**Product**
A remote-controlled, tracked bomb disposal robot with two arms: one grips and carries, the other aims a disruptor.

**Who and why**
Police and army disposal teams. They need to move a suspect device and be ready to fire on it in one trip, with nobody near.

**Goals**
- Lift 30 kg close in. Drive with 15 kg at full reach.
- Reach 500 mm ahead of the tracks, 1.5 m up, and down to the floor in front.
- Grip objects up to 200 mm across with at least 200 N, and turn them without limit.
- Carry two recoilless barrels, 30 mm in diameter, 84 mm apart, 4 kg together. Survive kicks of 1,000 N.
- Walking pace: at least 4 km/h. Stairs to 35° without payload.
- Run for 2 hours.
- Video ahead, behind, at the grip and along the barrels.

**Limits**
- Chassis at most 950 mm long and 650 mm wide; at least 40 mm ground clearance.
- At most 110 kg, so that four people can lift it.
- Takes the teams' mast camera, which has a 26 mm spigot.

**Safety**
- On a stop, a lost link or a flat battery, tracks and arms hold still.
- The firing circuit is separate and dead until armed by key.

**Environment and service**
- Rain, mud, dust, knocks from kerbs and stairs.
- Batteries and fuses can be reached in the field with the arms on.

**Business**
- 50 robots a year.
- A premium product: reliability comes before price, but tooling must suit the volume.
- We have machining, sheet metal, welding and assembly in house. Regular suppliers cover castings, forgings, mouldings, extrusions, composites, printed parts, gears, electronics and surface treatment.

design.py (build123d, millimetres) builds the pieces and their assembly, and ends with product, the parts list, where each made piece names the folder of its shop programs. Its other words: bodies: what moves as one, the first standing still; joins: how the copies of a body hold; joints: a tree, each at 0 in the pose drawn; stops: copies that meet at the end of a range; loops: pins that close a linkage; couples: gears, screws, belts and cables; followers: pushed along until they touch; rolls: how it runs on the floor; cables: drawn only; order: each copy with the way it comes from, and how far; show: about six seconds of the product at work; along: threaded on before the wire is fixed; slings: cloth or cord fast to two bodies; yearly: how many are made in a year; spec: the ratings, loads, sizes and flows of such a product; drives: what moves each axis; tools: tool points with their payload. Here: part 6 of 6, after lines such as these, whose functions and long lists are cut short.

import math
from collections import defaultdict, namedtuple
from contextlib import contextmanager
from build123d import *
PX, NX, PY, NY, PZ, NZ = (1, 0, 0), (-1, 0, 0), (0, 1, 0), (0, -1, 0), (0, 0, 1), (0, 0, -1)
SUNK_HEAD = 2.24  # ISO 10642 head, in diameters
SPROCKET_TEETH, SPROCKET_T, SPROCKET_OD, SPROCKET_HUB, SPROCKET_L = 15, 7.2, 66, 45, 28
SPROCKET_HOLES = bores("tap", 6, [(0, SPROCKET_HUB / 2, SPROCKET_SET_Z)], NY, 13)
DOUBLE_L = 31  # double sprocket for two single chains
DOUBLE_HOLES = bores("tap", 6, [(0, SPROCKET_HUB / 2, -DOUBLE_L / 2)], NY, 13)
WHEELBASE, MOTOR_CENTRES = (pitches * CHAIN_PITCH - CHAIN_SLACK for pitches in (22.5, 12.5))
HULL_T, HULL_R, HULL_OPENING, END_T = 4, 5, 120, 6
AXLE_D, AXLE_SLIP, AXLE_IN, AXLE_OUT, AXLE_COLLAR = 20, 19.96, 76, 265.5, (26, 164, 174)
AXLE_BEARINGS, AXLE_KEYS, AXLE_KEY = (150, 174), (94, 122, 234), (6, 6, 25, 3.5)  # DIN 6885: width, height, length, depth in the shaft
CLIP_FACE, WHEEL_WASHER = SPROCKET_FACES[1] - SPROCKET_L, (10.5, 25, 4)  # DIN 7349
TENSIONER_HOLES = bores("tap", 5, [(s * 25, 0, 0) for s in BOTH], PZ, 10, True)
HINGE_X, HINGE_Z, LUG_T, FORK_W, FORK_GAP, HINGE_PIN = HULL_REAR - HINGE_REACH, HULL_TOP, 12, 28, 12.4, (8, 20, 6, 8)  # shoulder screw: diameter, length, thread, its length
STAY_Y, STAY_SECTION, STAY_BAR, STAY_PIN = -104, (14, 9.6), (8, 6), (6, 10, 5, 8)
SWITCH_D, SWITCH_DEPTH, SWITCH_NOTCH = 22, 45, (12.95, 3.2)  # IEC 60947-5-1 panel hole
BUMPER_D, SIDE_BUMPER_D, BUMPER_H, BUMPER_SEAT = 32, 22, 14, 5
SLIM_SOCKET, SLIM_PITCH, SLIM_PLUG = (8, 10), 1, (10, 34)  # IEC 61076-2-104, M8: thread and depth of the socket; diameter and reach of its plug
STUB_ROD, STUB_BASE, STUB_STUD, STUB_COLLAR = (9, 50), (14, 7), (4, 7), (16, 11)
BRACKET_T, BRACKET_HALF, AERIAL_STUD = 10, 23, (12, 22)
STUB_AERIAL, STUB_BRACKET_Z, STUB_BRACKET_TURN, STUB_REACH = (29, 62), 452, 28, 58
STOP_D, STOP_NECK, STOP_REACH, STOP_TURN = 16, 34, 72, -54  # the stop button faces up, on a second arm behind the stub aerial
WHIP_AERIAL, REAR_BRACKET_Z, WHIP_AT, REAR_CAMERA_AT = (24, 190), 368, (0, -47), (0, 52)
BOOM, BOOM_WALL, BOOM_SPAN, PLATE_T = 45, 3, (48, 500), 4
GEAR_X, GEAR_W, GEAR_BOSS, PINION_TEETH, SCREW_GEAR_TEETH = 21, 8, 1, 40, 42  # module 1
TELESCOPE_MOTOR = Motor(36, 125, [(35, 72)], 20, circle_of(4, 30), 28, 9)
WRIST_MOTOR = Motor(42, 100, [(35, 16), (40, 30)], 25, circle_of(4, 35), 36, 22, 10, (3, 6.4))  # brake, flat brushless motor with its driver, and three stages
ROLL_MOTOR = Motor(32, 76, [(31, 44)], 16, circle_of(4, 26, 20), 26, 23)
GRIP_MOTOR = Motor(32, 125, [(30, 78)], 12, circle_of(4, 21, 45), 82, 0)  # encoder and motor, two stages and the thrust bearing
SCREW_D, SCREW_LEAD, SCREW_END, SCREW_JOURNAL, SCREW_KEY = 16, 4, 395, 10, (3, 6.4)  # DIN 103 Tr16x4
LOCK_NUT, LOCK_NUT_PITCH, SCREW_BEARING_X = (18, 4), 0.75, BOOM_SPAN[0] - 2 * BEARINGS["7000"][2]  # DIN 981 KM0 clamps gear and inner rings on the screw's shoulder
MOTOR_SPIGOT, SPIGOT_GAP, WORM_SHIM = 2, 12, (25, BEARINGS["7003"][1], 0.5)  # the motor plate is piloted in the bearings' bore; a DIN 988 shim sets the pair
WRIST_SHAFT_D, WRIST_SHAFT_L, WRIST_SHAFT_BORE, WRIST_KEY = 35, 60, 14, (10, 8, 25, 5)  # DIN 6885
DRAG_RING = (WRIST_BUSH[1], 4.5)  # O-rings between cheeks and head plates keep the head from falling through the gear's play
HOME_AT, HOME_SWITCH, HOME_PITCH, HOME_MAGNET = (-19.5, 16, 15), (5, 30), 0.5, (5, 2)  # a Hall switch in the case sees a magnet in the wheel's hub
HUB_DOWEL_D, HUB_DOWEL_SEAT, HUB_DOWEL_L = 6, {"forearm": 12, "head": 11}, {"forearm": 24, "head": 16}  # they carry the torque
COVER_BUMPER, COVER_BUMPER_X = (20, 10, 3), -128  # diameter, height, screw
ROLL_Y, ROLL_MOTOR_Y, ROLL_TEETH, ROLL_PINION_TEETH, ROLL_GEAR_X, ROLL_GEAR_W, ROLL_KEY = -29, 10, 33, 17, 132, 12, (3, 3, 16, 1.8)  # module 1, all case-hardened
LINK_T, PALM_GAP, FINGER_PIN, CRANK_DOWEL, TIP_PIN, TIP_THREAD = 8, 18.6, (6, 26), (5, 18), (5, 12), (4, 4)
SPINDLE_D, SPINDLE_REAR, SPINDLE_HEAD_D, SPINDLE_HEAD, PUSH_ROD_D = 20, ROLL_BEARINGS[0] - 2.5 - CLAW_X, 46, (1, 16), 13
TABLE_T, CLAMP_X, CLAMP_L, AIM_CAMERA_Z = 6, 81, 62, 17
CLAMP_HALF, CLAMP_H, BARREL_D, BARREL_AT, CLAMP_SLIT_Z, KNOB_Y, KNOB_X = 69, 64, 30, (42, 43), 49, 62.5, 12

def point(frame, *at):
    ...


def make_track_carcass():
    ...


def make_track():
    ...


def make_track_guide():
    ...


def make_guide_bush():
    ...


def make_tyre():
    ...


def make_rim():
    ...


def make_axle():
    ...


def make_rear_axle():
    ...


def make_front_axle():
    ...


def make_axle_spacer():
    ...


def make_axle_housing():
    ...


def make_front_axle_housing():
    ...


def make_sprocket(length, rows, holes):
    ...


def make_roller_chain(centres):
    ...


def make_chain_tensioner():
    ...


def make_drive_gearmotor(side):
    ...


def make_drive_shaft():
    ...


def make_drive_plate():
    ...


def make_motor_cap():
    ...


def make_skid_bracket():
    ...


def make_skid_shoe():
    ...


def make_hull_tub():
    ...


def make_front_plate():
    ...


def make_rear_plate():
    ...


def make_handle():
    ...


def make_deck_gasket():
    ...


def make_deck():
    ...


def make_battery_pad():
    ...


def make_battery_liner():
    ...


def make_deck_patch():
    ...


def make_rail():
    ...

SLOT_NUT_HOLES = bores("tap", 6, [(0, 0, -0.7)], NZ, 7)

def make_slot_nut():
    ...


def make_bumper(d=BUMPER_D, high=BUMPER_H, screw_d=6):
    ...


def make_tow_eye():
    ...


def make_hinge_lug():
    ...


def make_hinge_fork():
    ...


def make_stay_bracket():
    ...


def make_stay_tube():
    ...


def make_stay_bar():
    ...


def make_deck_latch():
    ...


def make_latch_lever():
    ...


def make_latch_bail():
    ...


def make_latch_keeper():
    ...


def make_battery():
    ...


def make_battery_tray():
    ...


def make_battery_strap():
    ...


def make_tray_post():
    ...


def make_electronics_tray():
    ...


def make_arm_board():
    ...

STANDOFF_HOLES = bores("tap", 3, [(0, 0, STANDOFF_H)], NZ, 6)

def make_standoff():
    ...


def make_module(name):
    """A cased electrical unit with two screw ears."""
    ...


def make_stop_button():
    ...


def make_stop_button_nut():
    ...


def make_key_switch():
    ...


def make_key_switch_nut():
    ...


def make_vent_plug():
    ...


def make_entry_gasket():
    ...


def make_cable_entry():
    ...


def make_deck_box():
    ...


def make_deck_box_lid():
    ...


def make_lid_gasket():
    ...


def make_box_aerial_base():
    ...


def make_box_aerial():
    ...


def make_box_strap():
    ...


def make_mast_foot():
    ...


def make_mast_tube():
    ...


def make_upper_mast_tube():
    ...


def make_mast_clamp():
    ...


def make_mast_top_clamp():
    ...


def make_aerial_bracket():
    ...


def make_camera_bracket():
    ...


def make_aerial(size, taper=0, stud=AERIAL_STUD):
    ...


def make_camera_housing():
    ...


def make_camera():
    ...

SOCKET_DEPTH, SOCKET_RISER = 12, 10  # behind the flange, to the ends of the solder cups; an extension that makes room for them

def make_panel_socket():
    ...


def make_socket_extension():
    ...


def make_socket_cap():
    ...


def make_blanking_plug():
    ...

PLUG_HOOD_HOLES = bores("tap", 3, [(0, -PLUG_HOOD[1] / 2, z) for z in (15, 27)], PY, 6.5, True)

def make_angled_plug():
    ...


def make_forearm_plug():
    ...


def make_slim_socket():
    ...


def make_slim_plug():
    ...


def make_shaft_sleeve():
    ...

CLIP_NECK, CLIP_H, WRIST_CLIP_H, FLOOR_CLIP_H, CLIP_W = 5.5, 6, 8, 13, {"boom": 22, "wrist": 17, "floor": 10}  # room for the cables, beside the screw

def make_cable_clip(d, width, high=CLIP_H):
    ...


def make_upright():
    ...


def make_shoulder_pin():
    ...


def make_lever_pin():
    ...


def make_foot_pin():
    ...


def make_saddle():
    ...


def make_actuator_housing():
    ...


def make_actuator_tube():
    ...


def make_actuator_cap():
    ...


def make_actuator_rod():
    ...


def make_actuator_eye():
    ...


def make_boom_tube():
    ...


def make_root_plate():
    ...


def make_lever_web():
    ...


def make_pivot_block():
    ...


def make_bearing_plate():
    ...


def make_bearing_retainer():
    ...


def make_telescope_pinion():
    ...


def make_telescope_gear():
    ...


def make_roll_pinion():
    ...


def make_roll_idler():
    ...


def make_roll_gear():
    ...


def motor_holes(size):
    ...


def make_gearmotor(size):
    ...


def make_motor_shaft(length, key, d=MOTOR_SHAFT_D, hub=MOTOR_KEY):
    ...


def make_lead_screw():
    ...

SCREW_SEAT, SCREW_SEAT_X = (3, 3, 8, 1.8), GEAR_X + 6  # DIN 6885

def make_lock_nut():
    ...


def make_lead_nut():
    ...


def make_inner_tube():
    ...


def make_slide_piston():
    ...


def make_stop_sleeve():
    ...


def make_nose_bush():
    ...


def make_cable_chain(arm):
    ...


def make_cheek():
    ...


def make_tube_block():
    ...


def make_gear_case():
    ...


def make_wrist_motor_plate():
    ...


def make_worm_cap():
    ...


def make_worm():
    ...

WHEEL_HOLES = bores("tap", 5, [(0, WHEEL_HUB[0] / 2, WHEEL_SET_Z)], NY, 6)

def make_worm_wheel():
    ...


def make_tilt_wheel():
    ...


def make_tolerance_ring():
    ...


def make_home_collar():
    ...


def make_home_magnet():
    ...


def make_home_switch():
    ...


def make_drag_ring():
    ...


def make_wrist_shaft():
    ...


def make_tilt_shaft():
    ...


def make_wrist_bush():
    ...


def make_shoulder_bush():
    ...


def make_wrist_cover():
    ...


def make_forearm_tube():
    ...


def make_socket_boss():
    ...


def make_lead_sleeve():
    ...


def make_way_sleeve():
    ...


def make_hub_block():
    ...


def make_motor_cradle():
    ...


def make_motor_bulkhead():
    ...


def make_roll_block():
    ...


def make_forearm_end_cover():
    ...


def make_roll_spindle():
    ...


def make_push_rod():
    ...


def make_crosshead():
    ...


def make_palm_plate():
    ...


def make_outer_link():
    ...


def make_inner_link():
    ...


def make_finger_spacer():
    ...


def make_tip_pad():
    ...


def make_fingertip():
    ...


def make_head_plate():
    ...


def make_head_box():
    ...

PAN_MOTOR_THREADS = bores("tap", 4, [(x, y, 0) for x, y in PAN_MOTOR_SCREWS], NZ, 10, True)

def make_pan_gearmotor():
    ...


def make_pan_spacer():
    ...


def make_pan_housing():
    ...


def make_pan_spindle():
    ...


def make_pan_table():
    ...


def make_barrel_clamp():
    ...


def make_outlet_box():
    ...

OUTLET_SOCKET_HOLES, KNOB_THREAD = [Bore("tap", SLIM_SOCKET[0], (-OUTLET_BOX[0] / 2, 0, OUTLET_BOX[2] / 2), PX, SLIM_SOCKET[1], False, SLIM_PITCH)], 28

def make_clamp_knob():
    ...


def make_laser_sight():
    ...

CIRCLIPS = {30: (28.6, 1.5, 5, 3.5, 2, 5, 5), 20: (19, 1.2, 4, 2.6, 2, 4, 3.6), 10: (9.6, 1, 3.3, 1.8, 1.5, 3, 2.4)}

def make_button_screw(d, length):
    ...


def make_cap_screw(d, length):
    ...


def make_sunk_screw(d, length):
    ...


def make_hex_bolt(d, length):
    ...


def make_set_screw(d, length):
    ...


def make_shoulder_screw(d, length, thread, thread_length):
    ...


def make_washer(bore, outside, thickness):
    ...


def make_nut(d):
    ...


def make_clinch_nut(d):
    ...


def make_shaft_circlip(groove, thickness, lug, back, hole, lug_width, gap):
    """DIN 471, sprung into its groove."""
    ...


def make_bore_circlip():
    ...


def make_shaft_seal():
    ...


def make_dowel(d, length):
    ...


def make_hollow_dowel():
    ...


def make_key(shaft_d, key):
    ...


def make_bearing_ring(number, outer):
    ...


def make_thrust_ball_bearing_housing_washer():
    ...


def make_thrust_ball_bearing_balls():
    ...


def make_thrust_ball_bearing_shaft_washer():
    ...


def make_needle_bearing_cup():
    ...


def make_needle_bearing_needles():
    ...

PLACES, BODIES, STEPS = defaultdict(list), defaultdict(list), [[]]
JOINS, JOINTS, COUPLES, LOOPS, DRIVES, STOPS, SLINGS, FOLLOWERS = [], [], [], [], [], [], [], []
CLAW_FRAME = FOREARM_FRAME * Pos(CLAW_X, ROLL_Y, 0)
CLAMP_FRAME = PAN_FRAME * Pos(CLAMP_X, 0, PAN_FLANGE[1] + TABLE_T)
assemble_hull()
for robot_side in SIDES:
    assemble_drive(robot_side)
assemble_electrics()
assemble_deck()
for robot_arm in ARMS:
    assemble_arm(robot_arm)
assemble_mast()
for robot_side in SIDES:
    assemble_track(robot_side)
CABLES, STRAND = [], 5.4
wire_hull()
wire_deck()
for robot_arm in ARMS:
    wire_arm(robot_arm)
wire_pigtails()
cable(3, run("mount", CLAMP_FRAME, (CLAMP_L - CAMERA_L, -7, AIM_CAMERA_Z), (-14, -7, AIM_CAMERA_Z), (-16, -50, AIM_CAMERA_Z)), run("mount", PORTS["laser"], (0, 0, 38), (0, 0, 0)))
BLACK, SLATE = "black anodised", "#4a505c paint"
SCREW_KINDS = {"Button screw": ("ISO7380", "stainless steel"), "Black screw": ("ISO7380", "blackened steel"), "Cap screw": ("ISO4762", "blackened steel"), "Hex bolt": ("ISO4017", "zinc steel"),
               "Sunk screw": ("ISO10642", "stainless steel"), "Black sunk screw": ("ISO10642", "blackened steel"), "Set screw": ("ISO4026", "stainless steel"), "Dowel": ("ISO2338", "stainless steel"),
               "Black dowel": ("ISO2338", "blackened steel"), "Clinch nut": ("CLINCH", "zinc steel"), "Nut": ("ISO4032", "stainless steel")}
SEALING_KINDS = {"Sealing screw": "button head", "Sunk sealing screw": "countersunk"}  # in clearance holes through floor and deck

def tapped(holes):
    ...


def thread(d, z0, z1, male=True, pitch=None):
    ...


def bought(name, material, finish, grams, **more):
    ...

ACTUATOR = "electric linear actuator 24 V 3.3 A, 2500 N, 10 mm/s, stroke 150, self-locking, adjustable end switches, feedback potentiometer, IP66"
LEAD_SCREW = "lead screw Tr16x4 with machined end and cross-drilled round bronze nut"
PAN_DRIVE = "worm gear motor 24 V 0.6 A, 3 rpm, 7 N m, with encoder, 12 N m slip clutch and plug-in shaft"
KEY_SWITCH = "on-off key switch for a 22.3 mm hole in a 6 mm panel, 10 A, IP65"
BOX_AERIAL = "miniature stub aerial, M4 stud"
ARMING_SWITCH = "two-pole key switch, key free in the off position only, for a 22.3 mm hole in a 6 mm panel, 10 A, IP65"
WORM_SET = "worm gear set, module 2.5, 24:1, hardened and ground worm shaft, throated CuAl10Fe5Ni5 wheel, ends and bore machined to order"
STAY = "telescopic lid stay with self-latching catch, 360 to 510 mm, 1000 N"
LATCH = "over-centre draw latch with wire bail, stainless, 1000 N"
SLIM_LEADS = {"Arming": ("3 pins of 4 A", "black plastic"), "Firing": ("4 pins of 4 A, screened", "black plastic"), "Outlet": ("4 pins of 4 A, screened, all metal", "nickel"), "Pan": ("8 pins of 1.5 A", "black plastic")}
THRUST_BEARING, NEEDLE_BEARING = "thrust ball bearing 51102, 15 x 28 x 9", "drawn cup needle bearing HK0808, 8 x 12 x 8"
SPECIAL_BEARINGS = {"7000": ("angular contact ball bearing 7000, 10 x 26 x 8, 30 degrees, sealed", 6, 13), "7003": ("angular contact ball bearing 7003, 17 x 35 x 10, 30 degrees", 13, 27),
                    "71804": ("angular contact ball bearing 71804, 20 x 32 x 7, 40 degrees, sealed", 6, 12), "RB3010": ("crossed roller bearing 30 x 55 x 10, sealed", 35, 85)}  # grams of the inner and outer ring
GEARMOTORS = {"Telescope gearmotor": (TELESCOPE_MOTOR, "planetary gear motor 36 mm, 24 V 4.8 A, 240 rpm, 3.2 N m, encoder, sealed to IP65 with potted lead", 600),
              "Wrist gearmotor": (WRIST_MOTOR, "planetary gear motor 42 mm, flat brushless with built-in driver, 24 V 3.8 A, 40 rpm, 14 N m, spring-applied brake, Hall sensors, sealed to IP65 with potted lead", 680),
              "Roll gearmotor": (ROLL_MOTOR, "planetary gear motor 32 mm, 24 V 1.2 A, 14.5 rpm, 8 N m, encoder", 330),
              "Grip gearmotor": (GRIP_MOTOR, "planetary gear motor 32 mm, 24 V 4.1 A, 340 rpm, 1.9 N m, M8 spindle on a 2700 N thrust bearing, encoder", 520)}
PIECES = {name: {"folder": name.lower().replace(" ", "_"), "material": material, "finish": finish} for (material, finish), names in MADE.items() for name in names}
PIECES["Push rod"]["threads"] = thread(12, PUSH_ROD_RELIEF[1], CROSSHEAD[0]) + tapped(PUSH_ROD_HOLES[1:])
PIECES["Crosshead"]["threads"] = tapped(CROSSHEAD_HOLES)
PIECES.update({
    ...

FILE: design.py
    "Chain tensioner": bought("chain tensioner for 08B-1, arched slide on a locking jack screw, 30 mm travel", "HDPE and steel", "black plastic", 70, threads=tapped(TENSIONER_HOLES)),
    "Shaft seal": bought("rotary shaft seal 25 x 40 x 7, type A, nbr", "rubber NBR", "black rubber", 8),
    "Bore circlip": bought("bore circlip DIN 472 47 x 1.75", "spring steel", "blackened steel", 6, flexible=True),  # sprung into its groove with pliers
    "Lock nut": bought("slotted lock nut DIN 981 KM0, M10 x 0.75", "steel", "blackened steel", 4, threads=thread(SCREW_JOURNAL, 0, LOCK_NUT[1], False, LOCK_NUT_PITCH)),
    "Circlip 30": bought("shaft circlip DIN 471 30 x 1.5, groove 28.6 x 1.6", "spring steel", "blackened steel", 3.3),
    "Circlip 20": bought("shaft circlip DIN 471 20 x 1.2, groove 19 x 1.3", "spring steel", "blackened steel", 1.3),
    "Circlip 10": bought("shaft circlip DIN 471 10 x 1, groove 9.6 x 1.1", "spring steel", "blackened steel", 0.4),
    "Axle key": bought("parallel key DIN6885 A 6 x 6 x 25", "steel C45", "steel", 7),
    "Wrist key": bought("parallel key DIN6885 A 10 x 8 x 25", "steel C45", "steel", 14),
    "Roll key": bought("parallel key DIN6885 A 3 x 3 x 16", "steel C45", "steel", 1),
    "Lead screw key": bought("parallel key DIN6885 A 3 x 3 x 8", "steel C45", "steel", 0.5),
    "Battery": bought("sealed lead-acid battery 12 V 20 Ah", "ABS", "dark grey plastic", 6000),
    "Main fuse": bought("fuse block with 125 A main fuse, branch fuses and minus bar, 32 V", "PBT", "black plastic", 70),
    "Branch fuses": bought("blade fuse block with minus bar, 20 A, 20 A and 3 A, 32 V", "PBT", "black plastic", 60),
    "Contactor": bought("sealed dc contactor 24 V coil, 150 A", "PBT", "black plastic", 250),
    "Drive amplifier": bought("two-channel brushed motor driver 24 V, 2 x 60 A, cooled through its base, with separate logic supply, brake and contactor outputs", "aluminium", "aluminium", 380),
    "Converter": bought("dc converter 24 V to 12 V, 5 A", "aluminium", "aluminium", 90),
    "Radio controller": bought("radio modem and video transmitter with five camera inputs, 12 V 15 W", "aluminium", "blue paint", 220),
    "Firing module": bought("isolated two-channel accessory output module 24 V, with coded receiver, outputs shunted while unpowered", "ABS", "grey plastic", 120),
    "Stop button": bought("emergency stop button 16 mm with long neck for 10 mm panels, 2 NC, potted lead, IP67", "PA6", "red plastic", 25, threads=thread(STOP_D, 0, -34, pitch=1)),
    "Stop button nut": bought("panel nut M16 x 1", "brass", "nickel", 3, threads=thread(STOP_D, 0, -4, False, 1)),
    "Key switch": bought(KEY_SWITCH, "PA6", "black plastic", 45, threads=thread(SWITCH_D, -2, -20, pitch=1.5)),
    "Key switch nut": bought(KEY_SWITCH, "PA6", "grey plastic", 2.5, threads=thread(SWITCH_D, -END_T, -END_T - 5, False, 1.5)),
    "Arming switch": bought(ARMING_SWITCH, "PA6", "black plastic", 50, threads=thread(SWITCH_D, -2, -20, pitch=1.5)),
    "Arming switch nut": bought(ARMING_SWITCH, "PA6", "grey plastic", 2.5, threads=thread(SWITCH_D, -END_T, -END_T - 5, False, 1.5)),
    "Outlet box": bought("sealed terminal box with an M8 port and four insulated spring binding posts", "PA6", "black plastic", 60, threads=tapped(OUTLET_SOCKET_HOLES)),
    "Vent plug": bought("screw-in membrane vent M12 x 1, IP67", "PA6", "black plastic", 2, threads=thread(12, 0, -END_T)),
    "Standoff": bought("hexagon standoff M3 x 8, male and female", "brass", "nickel", 1.5, threads=thread(3, 0, -5) + tapped(STANDOFF_HOLES)),
    "Cable entry": bought("split cable entry frame with slit sealing grommets, for leads with plugs, 17 ways, IP65", "PA6", "black plastic", 35),
    "Lead sleeve": bought("sleeve grommet 9 x 12 x 9", "rubber", "black rubber", 0.5),
    "Way sleeve": bought("sleeve grommet 4 x 5 x 13", "rubber", "black rubber", 0.1),
    "Shaft sleeve": bought("slit cable sleeve 13 x 16 x 70", "rubber", "black rubber", 5),
    "Boom cable clip": bought("one-hole flat cable clamp 22 x 6, hole 3.4, nylon", "PA6", "black plastic", 1),
    "Floor cable clip": bought("one-hole cable clamp 10 x 13, hole 3.4, nylon", "PA6", "black plastic", 1),
    "Wrist cable clip": bought("one-hole flat cable clamp 17 x 8, hole 5.5, nylon", "PA6", "black plastic", 1),
    "Panel socket": bought("circular hybrid connector M12, 10 pins (4 of 6 A, 6 signal), panel, IP67", "brass", "nickel", 12, threads=thread(12, 0, -4) + thread(12, 11, 3)),
    "Angled plug": bought("circular hybrid cable plug M12, 10 pins (4 of 6 A, 6 signal), angled", "PA6", "black plastic", 16, threads=thread(12, 4, 11, False)),
    "Mast socket": bought("circular connector M12 A, 8 pins of 2 A, panel, with O-ring, IP67", "brass", "nickel", 12, threads=thread(12, 0, -4) + thread(12, 11, 3)),
    "Forearm socket": bought("circular connector M12 A, 17 pins of 1.5 A, panel, IP67", "brass", "nickel", 12, threads=thread(12, 0, -4) + thread(12, 11, 3)),
    "Forearm plug": bought("circular cable plug M12 A, 17 pins of 1.5 A, angled, with screwed hood", "PA6", "black plastic", 18, threads=thread(12, 4, 11, False) + tapped(PLUG_HOOD_HOLES)),
    "Socket extension": bought("threaded extension M12 x 1, male and female, 10 long, with O-ring", "brass", "nickel", 11, threads=thread(12, 0, -PLATE_T) + thread(12, SOCKET_RISER, SOCKET_RISER - 6, False)),
    "Socket cap": bought("sealing cap for M12 connector", "PA6", "black plastic", 1, threads=thread(12, 3, 11, False)),
    "Blanking plug": bought("blanking plug M12 x 1", "PA6", "black plastic", 1, threads=thread(12, 0, -4)),
    "Slot nut": bought("T-slot nut for 30 series profile, slot 8, M6, slide-in", "mild steel", "zinc steel", 8, threads=tapped(SLOT_NUT_HOLES)),
    "Bumper": bought("screw-on rubber foot 32 x 14 with steel washer", "rubber", "#3a3c40 rubber", 13),
    "Side bumper": bought("screw-on rubber foot 22 x 14 with steel washer", "rubber", "#3a3c40 rubber", 6),
    "Cover bumper": bought("screw-on rubber foot 20 x 10 with steel washer", "rubber", "#3a3c40 rubber", 4),
    "Tow eye": bought("eye bolt M6, stainless A2", "stainless steel", "stainless steel", 25, threads=thread(6, 0, -12)),
    "Deck latch": bought(LATCH, "stainless steel", "stainless steel", 25),
    "Latch lever": bought(LATCH, "stainless steel", "stainless steel", 12),
    "Latch bail": bought(LATCH, "stainless steel", "stainless steel", 5),
    "Latch keeper": bought("one-hole keeper for a draw latch, stainless, countersunk for M8", "stainless steel", "stainless steel", 28),
    "Stay tube": bought(STAY, "steel", "zinc steel", 195),
    "Stay bar": bought(STAY, "steel", "zinc steel", 150),
    **{name: bought("shoulder screw {} x {}, M{}".format(*size), "stainless steel", "stainless steel", grams, threads=thread(size[2], -size[1], -size[1] - size[3]))
       for name, size, grams in (("Hinge pin", HINGE_PIN, 15), ("Stay pin", STAY_PIN, 6))},
    "Camera": bought("sealed colour bullet camera 25 mm with 90 degree lens and LED ring, 12 V 2 W", "aluminium", "#34363c paint", 55),
    "Laser sight": bought("aiming laser module 12 V, class 2, with foot", "aluminium", BLACK, 50),
    "Data aerial": bought("stub aerial 900 MHz, stud mount", "ABS", "#2c2d31 plastic", 70, threads=thread(AERIAL_STUD[0], 0, -AERIAL_STUD[1])),
    "Video aerial": bought("rod aerial 2.4 GHz, stud mount", "ABS", "black plastic", 110, threads=thread(AERIAL_STUD[0], 0, -AERIAL_STUD[1])),
    "Box aerial": bought(BOX_AERIAL, "ABS", "black plastic", 4),
    "Box aerial base": bought(BOX_AERIAL, "brass", "nickel", 9, threads=thread(STUB_STUD[0], 0, -STUB_STUD[1])),
    "Clamp knob": bought("T-knob screw M6 x 28", "PA6 and steel", "black plastic", 15, threads=thread(6, 0, -KNOB_THREAD)),
    "Shoulder bush": bought("flanged sintered bush 20 x 26 x 15, flange 32 x 3", "sintered bronze", "bronze", 27),
    "Tip pin": bought("shoulder screw 5 x 12, M4", "stainless steel", "stainless steel", 3, threads=thread(TIP_THREAD[0], -TIP_PIN[1], -TIP_PIN[1] - TIP_THREAD[1])),
    "Actuator housing": bought(ACTUATOR, "aluminium and steel", "#8b918e paint", 750),
    "Actuator tube": bought(ACTUATOR, "aluminium", "aluminium", 100),
    "Actuator cap": bought(ACTUATOR, "zinc", "#8b918e paint", 40),
    "Actuator rod": bought(ACTUATOR, "stainless steel", "stainless steel", 200),
    "Actuator eye": bought(ACTUATOR, "steel", "blackened steel", 45),
    "Claw cable chain": bought("energy chain 24 x 15, 37 links that snap open, with end brackets", "PA6", "#2a2b2f plastic", 130),
    "Tool cable chain": bought("energy chain 30 x 15, 27 links that snap open, with end bracket and towing arm", "PA6", "#2a2b2f plastic", 135),
    "Worm": bought(WORM_SET, "case-hardening steel 16MnCr5, 60 HRC", "ground steel", 230),
    "Worm wheel": bought(WORM_SET, "aluminium bronze", "bronze", 400, threads=tapped(WHEEL_HOLES)),
    "Tilt wheel": bought(WORM_SET, "aluminium bronze", "bronze", 330),
    "Tolerance ring": bought("torque-limiting tolerance ring 35 x 20, slips at 110 N m", "spring steel", "blackened steel", 8, flexible=True),
    "Worm shim": bought("shim ring DIN 988 25 x 35, chosen from 0.3 to 0.7", "steel", "steel", 2),
    "Home switch": bought("Hall switch M5 x 0.5, 5 V, IP67", "stainless steel", "stainless steel", 5, threads=thread(HOME_SWITCH[0], 0, -HOME_SWITCH[1], pitch=HOME_PITCH)),
    "Home magnet": {"bought": "MAGNET {}x{}".format(*HOME_MAGNET)},
    "Drag ring": {"bought": "ORING {}x{}".format(*DRAG_RING)},
    "Thrust bearing housing washer": bought(THRUST_BEARING, "bearing steel 100Cr6", "ground steel", 8.9),
    "Thrust bearing balls": bought(THRUST_BEARING, "bearing steel 100Cr6 balls in a pressed steel cage", "bright steel", 6),
    "Thrust bearing shaft washer": bought(THRUST_BEARING, "bearing steel 100Cr6", "ground steel", 9.1),
    "Needle bearing cup": bought(NEEDLE_BEARING, "case-hardened sheet steel", "bright steel", 1.49),
    "Needle bearing needles": bought(NEEDLE_BEARING, "bearing steel 100Cr6 needles in a steel cage", "bright steel", 1.22),
    "Hollow dowel": bought("hollow dowel 8 x 8, bore 6.3", "hardened steel", "steel", 1.2),
    "Forearm dowel": bought("hardened dowel pin 6 m6 x 24, steel, ISO 8734", "hardened steel, 60 HRC", "ground steel", 5.3),
    "Head dowel": bought("hardened dowel pin 6 m6 x 16, steel, ISO 8734", "hardened steel, 60 HRC", "ground steel", 3.5),
    "Lead screw": bought(LEAD_SCREW, "steel C45", "steel", 440),
    "Lead nut": bought(LEAD_SCREW, "bronze", "bronze", 55),
    "Pan gearmotor": bought(PAN_DRIVE, "zinc and steel", "zinc steel", 320, threads=tapped(PAN_MOTOR_THREADS)),
    "Pan gearmotor shaft": bought(PAN_DRIVE, "steel", "steel", 16),
})
for unit_name, (unit_size, sold_as, unit_grams) in GEARMOTORS.items():
    PIECES[unit_name] = bought(sold_as, "steel", "steel", unit_grams, threads=tapped(motor_holes(unit_size)))
    PIECES[unit_name + " shaft"] = bought(sold_as, "steel", "steel", 18 if unit_size.key else 35)
for lead_name, (contacts, shell) in SLIM_LEADS.items():  # no plug fits another lead's socket
    PIECES[f"{lead_name} socket"] = bought(f"circular connector M8, {contacts}, panel, IP67", "brass", "nickel", 6, threads=thread(8, 0, -6, pitch=SLIM_PITCH) + thread(8, 9, 3, pitch=SLIM_PITCH))
    PIECES[f"{lead_name} plug"] = bought(f"circular cable plug M8, {contacts}, straight", "brass and PA6", shell, 8, threads=thread(8, 4, 9, False, SLIM_PITCH))
for bearing_number, (sold_as, *ring_grams) in SPECIAL_BEARINGS.items():
    for which, grams in zip(("inner", "outer"), ring_grams):
        PIECES[f"Bearing {bearing_number} {which} ring"] = bought(sold_as, "bearing steel 100Cr6", "steel", grams)
PIECES["Lead screw"]["threads"] = thread(SCREW_JOURNAL, GEAR_X - LOCK_NUT[1], GEAR_X + 1.5, pitch=LOCK_NUT_PITCH)
PIECES["Grip gearmotor shaft"]["threads"] = thread(8, GRIP_MOTOR.shaft, 10)
for standard in PLACES:
    family, _, size = standard.rpartition(" ")
    if family in SCREW_KINDS:
        PIECES[standard] = {"bought": f"{SCREW_KINDS[family][0]} {size}", "finish": SCREW_KINDS[family][1]}
    elif family in SEALING_KINDS:
        major, long = map(int, size[1:].split("x"))
        PIECES[standard] = bought(f"self-sealing {SEALING_KINDS[family]} socket screw {size}, class 10.9, with a seal under its head", "steel", "blackened steel", round(0.008 * major ** 2 * long, 1),
                                  threads=thread(major, (1 - SUNK_HEAD) * major / 2 if family.startswith("Sunk") else 0, -long))
    elif standard.endswith(" ring") and standard not in PIECES:
        PIECES[standard] = {"bought": "BEARING " + standard.split()[1]}


def copies(name, piece):
    return [at * piece for at in PLACES[name]]


if __name__ == "__main__":
    assembly = Compound(children=[
        *copies("Hull tub", make_hull_tub()),  # Hull tub
        *copies("Front plate", make_front_plate()),  # Front plate
        *copies("Rear plate", make_rear_plate()),  # Rear plate
        *copies("Handle", make_handle()),  # Handle
        *copies("Tow eye", make_tow_eye()),  # Tow eye
        *copies("Camera", make_camera()),  # Camera
        *copies("Stop button", make_stop_button()),  # Stop button
        *copies("Stop button nut", make_stop_button_nut()),  # Stop button nut
        *copies("Key switch", make_key_switch()),  # Key switch
        *copies("Key switch nut", make_key_switch_nut()),  # Key switch nut
        *copies("Arming switch", make_key_switch()),  # Arming switch
        *copies("Arming switch nut", make_key_switch_nut()),  # Arming switch nut
        *copies("Chain tensioner", make_chain_tensioner()),  # Chain tensioner
        *copies("Floor cable clip", make_cable_clip(3, CLIP_W["floor"], FLOOR_CLIP_H)),  # Floor cable clip
        *copies("Vent plug", make_vent_plug()),  # Vent plug
        *copies("Panel socket", make_panel_socket()),  # Panel socket
        *copies("Socket cap", make_socket_cap()),  # Socket cap
        *copies("Skid bracket", make_skid_bracket()),  # Skid bracket
        *copies("Skid shoe", make_skid_shoe()),  # Skid shoe
        *copies("Axle housing", make_axle_housing()),  # Axle housing
        *copies("Axle", make_axle()),  # Axle
        *copies("Rear axle", make_rear_axle()),  # Rear axle
        *copies("Front axle housing", make_front_axle_housing()),  # Front axle housing
        *copies("Front axle", make_front_axle()),  # Front axle
        *copies("Bearing 6203 inner ring", make_bearing_ring("6203", False)),  # Bearing 6203 inner ring
        *copies("Bearing 6203 outer ring", make_bearing_ring("6203", True)),  # Bearing 6203 outer ring
        *copies("Bearing 6204 inner ring", make_bearing_ring("6204", False)),  # Bearing 6204 inner ring
        *copies("Bearing 6204 outer ring", make_bearing_ring("6204", True)),  # Bearing 6204 outer ring
        *copies("Bore circlip", make_bore_circlip()),  # Bore circlip
        *copies("Shaft seal", make_shaft_seal()),  # Shaft seal
        *copies("Axle spacer", make_axle_spacer()),  # Axle spacer
        *copies("Axle key", make_key(AXLE_D, AXLE_KEY)),  # Axle key
        *copies("Sprocket", make_sprocket(SPROCKET_L, [0], SPROCKET_HOLES)),  # Sprocket
        *copies("Double sprocket", make_sprocket(DOUBLE_L, [0, SPROCKET_T - DOUBLE_L], DOUBLE_HOLES)),  # Double sprocket
        *copies("Axle chain", make_roller_chain(WHEELBASE)),  # Axle chain
        *copies("Circlip 20", make_shaft_circlip(*CIRCLIPS[20])),  # Circlip 20
        *copies("Drive gearmotor", make_drive_gearmotor(-1)),  # Drive gearmotor
        *copies("Left drive gearmotor", make_drive_gearmotor(1)),  # Left drive gearmotor
        *copies("Drive plate", make_drive_plate()),  # Drive plate
        *copies("Motor cap", make_motor_cap()),  # Motor cap
        *copies("Drive shaft", make_drive_shaft()),  # Drive shaft
        *copies("Motor chain", make_roller_chain(MOTOR_CENTRES)),  # Motor chain
        *copies("Contactor", make_module("Contactor")),  # Contactor
        *copies("Main fuse", make_module("Main fuse")),  # Main fuse
        *copies("Branch fuses", make_module("Branch fuses")),  # Branch fuses
        *copies("Battery tray", make_battery_tray()),  # Battery tray
        *copies("Battery", make_battery()),  # Battery
        *copies("Battery strap", make_battery_strap()),  # Battery strap

        *copies("Battery pad", make_battery_pad()),  # Battery pad
        *copies("Battery liner", make_battery_liner()),  # Battery liner
        *copies("Tray post", make_tray_post()),  # Tray post
        *copies("Electronics tray", make_electronics_tray()),  # Electronics tray
        *copies("Standoff", make_standoff()),  # Standoff
        *copies("Arm board", make_arm_board()),  # Arm board
        *copies("Drive amplifier", make_module("Drive amplifier")),  # Drive amplifier
        *copies("Converter", make_module("Converter")),  # Converter
        *copies("Radio controller", make_module("Radio controller")),  # Radio controller
        *copies("Deck gasket", make_deck_gasket()),  # Deck gasket
        *copies("Deck", make_deck()),  # Deck
        *copies("Deck patch", make_deck_patch()),  # Deck patch
        *copies("Rail", make_rail()),  # Rail
        *copies("Slot nut", make_slot_nut()),  # Slot nut
        *copies("Saddle", make_saddle()),  # Saddle
        *copies("Foot pin", make_foot_pin()),  # Foot pin
        *copies("Bumper", make_bumper()),  # Bumper
        *copies("Upright", make_upright()),  # Upright
        *copies("Side bumper", make_bumper(SIDE_BUMPER_D)),  # Side bumper
        *copies("Mast foot", make_mast_foot()),  # Mast foot
        *copies("Entry gasket", make_entry_gasket()),  # Entry gasket
        *copies("Cable entry", make_cable_entry()),  # Cable entry
        *copies("Deck box", make_deck_box()),  # Deck box
        *copies("Firing module", make_module("Firing module")),  # Firing module
        *copies("Arming socket", make_slim_socket()),  # Arming socket
        *copies("Arming plug", make_slim_plug()),  # Arming plug
        *copies("Firing socket", make_slim_socket()),  # Firing socket
        *copies("Firing plug", make_slim_plug()),  # Firing plug
        *copies("Lid gasket", make_lid_gasket()),  # Lid gasket
        *copies("Deck box lid", make_deck_box_lid()),  # Deck box lid
        *copies("Box aerial base", make_box_aerial_base()),  # Box aerial base
        *copies("Box aerial", make_box_aerial()),  # Box aerial
        *copies("Box strap", make_box_strap()),  # Box strap
        *copies("Deck latch", make_deck_latch()),  # Deck latch
        *copies("Latch lever", make_latch_lever()),  # Latch lever
        *copies("Latch bail", make_latch_bail()),  # Latch bail
        *copies("Latch keeper", make_latch_keeper()),  # Latch keeper
        *copies("Hinge lug", make_hinge_lug()),  # Hinge lug
        *copies("Hinge fork", make_hinge_fork()),  # Hinge fork
        *copies("Stay bracket", make_stay_bracket()),  # Stay bracket
        *copies("Stay tube", make_stay_tube()),  # Stay tube
        *copies("Stay bar", make_stay_bar()),  # Stay bar
        *copies("Hinge pin", make_shoulder_screw(*HINGE_PIN)),  # Hinge pin
        *copies("Stay pin", make_shoulder_screw(*STAY_PIN)),  # Stay pin
        *copies("Mast socket", make_panel_socket()),  # Mast socket
        *copies("Boom tube", make_boom_tube()),  # Boom tube
        *copies("Root plate", make_root_plate()),  # Root plate
        *copies("Lever web", make_lever_web()),  # Lever web
        *copies("Bearing plate", make_bearing_plate()),  # Bearing plate
        *copies("Lead screw", make_lead_screw()),  # Lead screw
        *copies("Bearing 7000 inner ring", make_bearing_ring("7000", False)),  # Bearing 7000 inner ring
        *copies("Bearing 7000 outer ring", make_bearing_ring("7000", True)),  # Bearing 7000 outer ring
        *copies("Lead screw key", make_key(SCREW_JOURNAL, SCREW_SEAT)),  # Lead screw key
        *copies("Bearing retainer", make_bearing_retainer()),  # Bearing retainer
        *copies("Telescope gearmotor", make_gearmotor(TELESCOPE_MOTOR)),  # Telescope gearmotor
        *copies("Telescope gearmotor shaft", make_motor_shaft(TELESCOPE_MOTOR.shaft, TELESCOPE_MOTOR.key)),  # Telescope gearmotor shaft
        *copies("Telescope gear", make_telescope_gear()),  # Telescope gear
        *copies("Lock nut", make_lock_nut()),  # Lock nut
        *copies("Circlip 10", make_shaft_circlip(*CIRCLIPS[10])),  # Circlip 10
        *copies("Telescope pinion", make_telescope_pinion()),  # Telescope pinion
        *copies("Pivot block", make_pivot_block()),  # Pivot block
        *copies("Shoulder bush", make_shoulder_bush()),  # Shoulder bush
        *copies("Lever pin", make_lever_pin()),  # Lever pin
        *copies("Boom cable clip", make_cable_clip(3, CLIP_W["boom"])),  # Boom cable clip
        *copies("Inner tube", make_inner_tube()),  # Inner tube
        *copies("Lead nut", make_lead_nut()),  # Lead nut
        *copies("Stop sleeve", make_stop_sleeve()),  # Stop sleeve
        *copies("Slide piston", make_slide_piston()),  # Slide piston
        *copies("Nose bush", make_nose_bush()),  # Nose bush
        *copies("Tube block", make_tube_block()),  # Tube block
        *copies("Hollow dowel", make_hollow_dowel()),  # Hollow dowel
        *copies("Cheek", make_cheek()),  # Cheek
        *copies("Wrist bush", make_wrist_bush()),  # Wrist bush
        *copies("Gear case", make_gear_case()),  # Gear case
        *copies("Wrist shaft", make_wrist_shaft()),  # Wrist shaft
        *copies("Wrist key", make_key(WRIST_SHAFT_D, WRIST_KEY)),  # Wrist key
        *copies("Worm wheel", make_worm_wheel()),  # Worm wheel
        *copies("Tilt shaft", make_tilt_shaft()),  # Tilt shaft
        *copies("Tilt wheel", make_tilt_wheel()),  # Tilt wheel
        *copies("Tolerance ring", make_tolerance_ring()),  # Tolerance ring
        *copies("Home collar", make_home_collar()),  # Home collar
        *copies("Shaft sleeve", make_shaft_sleeve()),  # Shaft sleeve
        *copies("Forearm dowel", make_dowel(HUB_DOWEL_D, HUB_DOWEL_L["forearm"])),  # Forearm dowel
        *copies("Worm", make_worm()),  # Worm
        *copies("Bearing 7003 inner ring", make_bearing_ring("7003", False)),  # Bearing 7003 inner ring
        *copies("Bearing 7003 outer ring", make_bearing_ring("7003", True)),  # Bearing 7003 outer ring
        *copies("Worm cap", make_worm_cap()),  # Worm cap
        *copies("Worm shim", make_washer(*WORM_SHIM)),  # Worm shim
        *copies("Home switch", make_home_switch()),  # Home switch
        *copies("Home magnet", make_home_magnet()),  # Home magnet
        *copies("Socket extension", make_socket_extension()),  # Socket extension
        *copies("Cover bumper", make_bumper(*COVER_BUMPER)),  # Cover bumper
        *copies("Wrist motor plate", make_wrist_motor_plate()),  # Wrist motor plate
        *copies("Wrist gearmotor", make_gearmotor(WRIST_MOTOR)),  # Wrist gearmotor
        *copies("Wrist gearmotor shaft", make_motor_shaft(WRIST_MOTOR.shaft, WRIST_MOTOR.key, WRIST_MOTOR.shaft_d, WRIST_MOTOR.keyway)),  # Wrist gearmotor shaft
        *copies("Angled plug", make_angled_plug()),  # Angled plug
        *copies("Blanking plug", make_blanking_plug()),  # Blanking plug
        *copies("Wrist cover", make_wrist_cover()),  # Wrist cover
        *copies("Claw cable chain", make_cable_chain("claw")),  # Claw cable chain
        *copies("Forearm tube", make_forearm_tube()),  # Forearm tube
        *copies("Socket boss", make_socket_boss()),  # Socket boss
        *copies("Lead sleeve", make_lead_sleeve()),  # Lead sleeve
        *copies("Hub block", make_hub_block()),  # Hub block
        *copies("Motor bulkhead", make_motor_bulkhead()),  # Motor bulkhead
        *copies("Way sleeve", make_way_sleeve()),  # Way sleeve
        *copies("Roll gearmotor", make_gearmotor(ROLL_MOTOR)),  # Roll gearmotor
        *copies("Roll gearmotor shaft", make_motor_shaft(ROLL_MOTOR.shaft, ROLL_MOTOR.key)),  # Roll gearmotor shaft
        *copies("Grip gearmotor", make_gearmotor(GRIP_MOTOR)),  # Grip gearmotor
        *copies("Grip gearmotor shaft", make_motor_shaft(GRIP_MOTOR.shaft, GRIP_MOTOR.key)),  # Grip gearmotor shaft
        *copies("Motor cradle", make_motor_cradle()),  # Motor cradle
        *copies("Roll pinion", make_roll_pinion()),  # Roll pinion
        *copies("Roll idler", make_roll_idler()),  # Roll idler
        *copies("Needle bearing cup", make_needle_bearing_cup()),  # Needle bearing cup
        *copies("Needle bearing needles", make_needle_bearing_needles()),  # Needle bearing needles
        *copies("Thrust bearing housing washer", make_thrust_ball_bearing_housing_washer()),  # Thrust bearing housing washer
        *copies("Thrust bearing balls", make_thrust_ball_bearing_balls()),  # Thrust bearing balls
        *copies("Thrust bearing shaft washer", make_thrust_ball_bearing_shaft_washer()),  # Thrust bearing shaft washer
        *copies("Forearm socket", make_panel_socket()),  # Forearm socket
        *copies("Forearm plug", make_forearm_plug()),  # Forearm plug
        *copies("Roll spindle", make_roll_spindle()),  # Roll spindle
        *copies("Forearm end cover", make_forearm_end_cover()),  # Forearm end cover
        *copies("Bearing 6804 inner ring", make_bearing_ring("6804", False)),  # Bearing 6804 inner ring
        *copies("Bearing 6804 outer ring", make_bearing_ring("6804", True)),  # Bearing 6804 outer ring
        *copies("Bearing 71804 inner ring", make_bearing_ring("71804", False)),  # Bearing 71804 inner ring
        *copies("Bearing 71804 outer ring", make_bearing_ring("71804", True)),  # Bearing 71804 outer ring
        *copies("Roll block", make_roll_block()),  # Roll block
        *copies("Roll key", make_key(SPINDLE_D, ROLL_KEY)),  # Roll key
        *copies("Roll gear", make_roll_gear()),  # Roll gear
        *copies("Camera housing", make_camera_housing()),  # Camera housing
        *copies("Push rod", make_push_rod()),  # Push rod
        *copies("Crosshead", make_crosshead()),  # Crosshead
        *copies("Inner link", make_inner_link()),  # Inner link
        *copies("Palm plate", make_palm_plate()),  # Palm plate
        *copies("Outer link", make_outer_link()),  # Outer link
        *copies("Finger spacer", make_finger_spacer()),  # Finger spacer
        *copies("Fingertip", make_fingertip()),  # Fingertip
        *copies("Tip pad", make_tip_pad()),  # Tip pad
        *copies("Tip pin", make_shoulder_screw(*TIP_PIN, *TIP_THREAD)),  # Tip pin
        *copies("Wrist cable clip", make_cable_clip(5, CLIP_W["wrist"], WRIST_CLIP_H)),  # Wrist cable clip
        *copies("Shoulder pin", make_shoulder_pin()),  # Shoulder pin
        *copies("Actuator housing", make_actuator_housing()),  # Actuator housing
        *copies("Actuator tube", make_actuator_tube()),  # Actuator tube
        *copies("Actuator cap", make_actuator_cap()),  # Actuator cap
        *copies("Actuator rod", make_actuator_rod()),  # Actuator rod
        *copies("Actuator eye", make_actuator_eye()),  # Actuator eye
        *copies("Head dowel", make_dowel(HUB_DOWEL_D, HUB_DOWEL_L["head"])),  # Head dowel
        *copies("Tool cable chain", make_cable_chain("tool")),  # Tool cable chain
        *copies("Head plate", make_head_plate()),  # Head plate
        *copies("Head box", make_head_box()),  # Head box
        *copies("Pan gearmotor", make_pan_gearmotor()),  # Pan gearmotor
        *copies("Pan gearmotor shaft", make_motor_shaft(26, 18)),  # Pan gearmotor shaft
        *copies("Pan housing", make_pan_housing()),  # Pan housing
        *copies("Pan spindle", make_pan_spindle()),  # Pan spindle
        *copies("Bearing RB3010 inner ring", make_bearing_ring("RB3010", False)),  # Bearing RB3010 inner ring
        *copies("Bearing RB3010 outer ring", make_bearing_ring("RB3010", True)),  # Bearing RB3010 outer ring
        *copies("Circlip 30", make_shaft_circlip(*CIRCLIPS[30])),  # Circlip 30
        *copies("Pan spacer", make_pan_spacer()),  # Pan spacer
        *copies("Drag ring", make_drag_ring()),  # Drag ring
        *copies("Outlet box", make_outlet_box()),  # Outlet box
        *copies("Outlet socket", make_slim_socket()),  # Outlet socket
        *copies("Outlet plug", make_slim_plug()),  # Outlet plug
        *copies("Pan socket", make_slim_socket()),  # Pan socket
        *copies("Pan plug", make_slim_plug()),  # Pan plug
        *copies("Pan table", make_pan_table()),  # Pan table
        *copies("Barrel clamp", make_barrel_clamp()),  # Barrel clamp
        *copies("Clamp knob", make_clamp_knob()),  # Clamp knob
        *copies("Laser sight", make_laser_sight()),  # Laser sight
        *copies("Mast tube", make_mast_tube()),  # Mast tube
        *copies("Camera bracket", make_camera_bracket()),  # Camera bracket
        *copies("Aerial bracket", make_aerial_bracket()),  # Aerial bracket
        *copies("Video aerial", make_aerial(WHIP_AERIAL)),  # Video aerial
        *copies("Data aerial", make_aerial(STUB_AERIAL, taper=1)),  # Data aerial
        *copies("Mast clamp", make_mast_clamp()),  # Mast clamp
        *copies("Upper mast tube", make_upper_mast_tube()),  # Upper mast tube
        *copies("Mast top clamp", make_mast_top_clamp()),  # Mast top clamp
        *copies("Rim", make_rim()),  # Rim
        *copies("Tyre", make_tyre()),  # Tyre
        *copies("Wheel washer", make_washer(*WHEEL_WASHER)),  # Wheel washer
        *copies("Track", make_track()),  # Track
        *copies("Track carcass", make_track_carcass()),  # Track carcass
        *copies("Guide bush", make_guide_bush()),  # Guide bush
        *copies("Track guide", make_track_guide()),  # Track guide
        *copies("Black dowel 5x12", make_dowel(5, 12)),  # Black dowel 5x12
        *copies("Black screw M3x5", make_button_screw(3, 5)),  # Black screw M3x5
        *copies("Black screw M3x6", make_button_screw(3, 6)),  # Black screw M3x6
        *copies("Black screw M4x10", make_button_screw(4, 10)),  # Black screw M4x10
        *copies("Black screw M4x12", make_button_screw(4, 12)),  # Black screw M4x12
        *copies("Black screw M4x8", make_button_screw(4, 8)),  # Black screw M4x8
        *copies("Black screw M5x10", make_button_screw(5, 10)),  # Black screw M5x10
        *copies("Black sunk screw M4x10", make_sunk_screw(4, 10)),  # Black sunk screw M4x10
        *copies("Black sunk screw M4x12", make_sunk_screw(4, 12)),  # Black sunk screw M4x12
        *copies("Black sunk screw M4x16", make_sunk_screw(4, 16)),  # Black sunk screw M4x16
        *copies("Black sunk screw M4x25", make_sunk_screw(4, 25)),  # Black sunk screw M4x25
        *copies("Black sunk screw M8x20", make_sunk_screw(8, 20)),  # Black sunk screw M8x20
        *copies("Button screw M3x8", make_button_screw(3, 8)),  # Button screw M3x8
        *copies("Button screw M3x10", make_button_screw(3, 10)),  # Button screw M3x10
        *copies("Button screw M3x6", make_button_screw(3, 6)),  # Button screw M3x6
        *copies("Button screw M4x10", make_button_screw(4, 10)),  # Button screw M4x10
        *copies("Button screw M4x12", make_button_screw(4, 12)),  # Button screw M4x12
        *copies("Button screw M4x16", make_button_screw(4, 16)),  # Button screw M4x16
        *copies("Button screw M4x6", make_button_screw(4, 6)),  # Button screw M4x6
        *copies("Button screw M4x8", make_button_screw(4, 8)),  # Button screw M4x8
        *copies("Button screw M5x12", make_button_screw(5, 12)),  # Button screw M5x12
        *copies("Button screw M5x16", make_button_screw(5, 16)),  # Button screw M5x16
        *copies("Button screw M5x6", make_button_screw(5, 6)),  # Button screw M5x6
        *copies("Button screw M6x10", make_button_screw(6, 10)),  # Button screw M6x10
        *copies("Button screw M6x12", make_button_screw(6, 12)),  # Button screw M6x12
        *copies("Button screw M6x16", make_button_screw(6, 16)),  # Button screw M6x16
        *copies("Button screw M6x20", make_button_screw(6, 20)),  # Button screw M6x20
        *copies("Button screw M6x30", make_button_screw(6, 30)),  # Button screw M6x30
        *copies("Button screw M6x35", make_button_screw(6, 35)),  # Button screw M6x35
        *copies("Cap screw M4x16", make_cap_screw(4, 16)),  # Cap screw M4x16
        *copies("Cap screw M4x20", make_cap_screw(4, 20)),  # Cap screw M4x20
        *copies("Cap screw M4x25", make_cap_screw(4, 25)),  # Cap screw M4x25
        *copies("Cap screw M4x40", make_cap_screw(4, 40)),  # Cap screw M4x40
        *copies("Cap screw M4x45", make_cap_screw(4, 45)),  # Cap screw M4x45
        *copies("Cap screw M5x12", make_cap_screw(5, 12)),  # Cap screw M5x12
        *copies("Cap screw M5x20", make_cap_screw(5, 20)),  # Cap screw M5x20
        *copies("Cap screw M5x50", make_cap_screw(5, 50)),  # Cap screw M5x50
        *copies("Cap screw M6x30", make_cap_screw(6, 30)),  # Cap screw M6x30
        *copies("Clinch nut M3", make_clinch_nut(3)),  # Clinch nut M3
        *copies("Clinch nut M5", make_clinch_nut(5)),  # Clinch nut M5
        *copies("Clinch nut M6", make_clinch_nut(6)),  # Clinch nut M6
        *copies("Dowel 5x10", make_dowel(5, 10)),  # Dowel 5x10
        *copies("Dowel 5x18", make_dowel(5, 18)),  # Dowel 5x18
        *copies("Dowel 6x26", make_dowel(6, 26)),  # Dowel 6x26
        *copies("Hex bolt M10x20", make_hex_bolt(10, 20)),  # Hex bolt M10x20
        *copies("Hex bolt M5x8", make_hex_bolt(5, 8)),  # Hex bolt M5x8
        *copies("Nut M4", make_nut(4)),  # Nut M4
        *copies("Nut M6", make_nut(6)),  # Nut M6
        *copies("Sealing screw M5x12", make_button_screw(5, 12)),  # Sealing screw M5x12
        *copies("Sealing screw M6x12", make_button_screw(6, 12)),  # Sealing screw M6x12
        *copies("Sealing screw M6x16", make_button_screw(6, 16)),  # Sealing screw M6x16
        *copies("Sealing screw M8x20", make_button_screw(8, 20)),  # Sealing screw M8x20
        *copies("Set screw M4x4", make_set_screw(4, 4)),  # Set screw M4x4
        *copies("Set screw M5x6", make_set_screw(5, 6)),  # Set screw M5x6
        *copies("Set screw M6x12", make_set_screw(6, 12)),  # Set screw M6x12
        *copies("Sunk screw M3x12", make_sunk_screw(3, 12)),  # Sunk screw M3x12
        *copies("Sunk screw M3x20", make_sunk_screw(3, 20)),  # Sunk screw M3x20
        *copies("Sunk screw M3x25", make_sunk_screw(3, 25)),  # Sunk screw M3x25
        *copies("Sunk screw M3x30", make_sunk_screw(3, 30)),  # Sunk screw M3x30
        *copies("Sunk screw M3x8", make_sunk_screw(3, 8)),  # Sunk screw M3x8
        *copies("Sunk screw M4x10", make_sunk_screw(4, 10)),  # Sunk screw M4x10
        *copies("Sunk screw M8x20", make_sunk_screw(8, 20)),  # Sunk screw M8x20
        *copies("Sunk sealing screw M6x16", make_sunk_screw(6, 16)),  # Sunk sealing screw M6x16
    ])

product = {
    "name": "Tracked bomb disposal robot",
    "yearly": 50,
    "pieces": PIECES,
    "bodies": dict(BODIES),
    "joins": JOINS,
    "joints": JOINTS,
    "loops": LOOPS,
    "couples": COUPLES,
    "followers": FOLLOWERS,
    "drives": DRIVES,
    "stops": STOPS,
    "slings": SLINGS,
    # Rails: 24 V, 125 A, from two 12 V 20 Ah blocks in series through the main fuse and the contactor (7 mm single cores, 16 mm2).
    #   24 V branches behind the contactor: two 6 mm cores (10 mm2) to the branch fuses, 20 A for each arm board and 3 A for the firing module.
    #   12 V, 5 A, from the converter: radio controller, cameras, laser, and through each link the logic of the arm boards.
    #   The key switch, on a 5 A fuse beside the main one, feeds the converter and, by a 3 mm core (1 mm2), the amplifier's logic,
    #     whose output drives the contactor's coil (3 mm pair): with the key off, nothing draws current.
    #   Returns meet at the amplifier's minus terminal, the branches through the minus bars (6 mm cores).
    #   5 V, 0.5 A, from a regulator on each arm board: processor and sensors. It stays on in a stop; the counts are stored whenever an axis comes to rest.
    # Track motors (24 V, 27.5 A, limited to 55 A): the amplifier's two channels, two 6 mm cores (10 mm2) each; their brakes: its brake outputs, a 4 mm pair each.
    # Each arm board (two 3.6 mm cores of 2.5 mm2; three axes run at a time, 15 A) has six bridges of 40 milliohms that report their current. Their limits set the peaks:
    #   two shoulder actuators (3.3 A, limit 3.5), a 5 mm lead each; their potentiometers give the boom's angle and keep them in step, and a fault of one stops both;
    #   telescope motor (4.8 A, limit 5.6) and encoder, a 5 mm lead; it homes on its inner stop;
    #   wrist or tilt motor (3.8 A, limit 3.9; the bridge feeds its built-in driver, which takes speed and direction and returns two Hall channels),
    #   its brake (0.3 A, on its own driver) and home switch, the "wrist" cable in the chain;
    #   roll (1.2 A, limit 1.5) and grip (4.1 A, limit 4.8, four pins a pole at the forearm) motors with both channels of their encoders,
    #   or the pan motor (0.6 A) and its encoder, which homes on its stop, the "tool" cable in the chain. Motor cores are 0.5 mm2, signal cores 0.08.
    #   The grip opens with its full current, and its encoder stops it short of the open end.
    # Claw camera, aiming camera and laser: the "camera" cable in the chain, then the board's 3 mm link to the radio controller.
    # Front and rear cameras, the mast camera's socket (12 V, video and a serial pair) and both aerials: 3 mm leads to the radio controller.
    # Firing module: fed from its branch fuse through both poles of the arming switch (two-core 4 mm leads), and commanded through its own aerial.
    #   The arming lead plugs into the deck box. The screened four-core "firing" cable has a plug at the deck box and one at the outlet box.
    # An arm comes off with its leads, unplugged at its board and the deck box. Leads between hull and deck bow round the hinge and stay connected.
    # Stop button, on the mast: both NC contacts in series with the contactor's coil (4 mm lead), which the amplifier's output also opens on a lost link.
    #   The contactor cuts every motor and the firing module, and the brakes close by their springs. The charging socket has its own fuse (4 mm lead).
    "cables": CABLES,
    "rolls": {"along": PX, "wheels": [[body, name] for body in BODIES for name in BODIES[body] if name.startswith("Tyre")], "driven_by": "right rear wheel"},
    # The claw's 30 kg hang in the crook of its fingers. The robot drives with them close in, telescope home; at full reach it drives with 15 kg, against tipping.
    # The head carries two recoilless barrels; its bearing takes a kick of 1000 N, and the pan's clutch and the tilt's ring slip.
    "tools": [{"on": "Palm plate-1", "at": point(CLAW_FRAME, 95, 0, 0), "payload_kg": 30},
              {"on": "Barrel clamp-1", "at": point(CLAMP_FRAME, CLAMP_L / 2, 0, BARREL_AT[1]), "payload_kg": 4}],
    "order": STEPS[0],
    "show": [{"move": {"right motor": 144, "left motor": 144, "grip": 30}, "seconds": 1},
             {"move": {"deck": 0, "claw shoulder": -36, "claw telescope": 60, "wrist": 25, "claw roll": 90}, "seconds": 1.3},
             {"move": {"grip": -8}, "seconds": 0.6},
             {"move": {"deck": 0, "claw shoulder": 10, "claw telescope": -120, "wrist": 0, "claw roll": 0}, "seconds": 1.2},
             {"move": {"deck": 0, "tool shoulder": -25, "tool telescope": 160, "tilt": 70, "pan": -45}, "seconds": 1.2},
             {"move": {"deck": 0, "tool shoulder": -39.5, "tilt": -85, "pan": 162}, "seconds": 1.4}],
    "spec": {"grams": 87000, "volts": 24, "run_hours": 2},
}
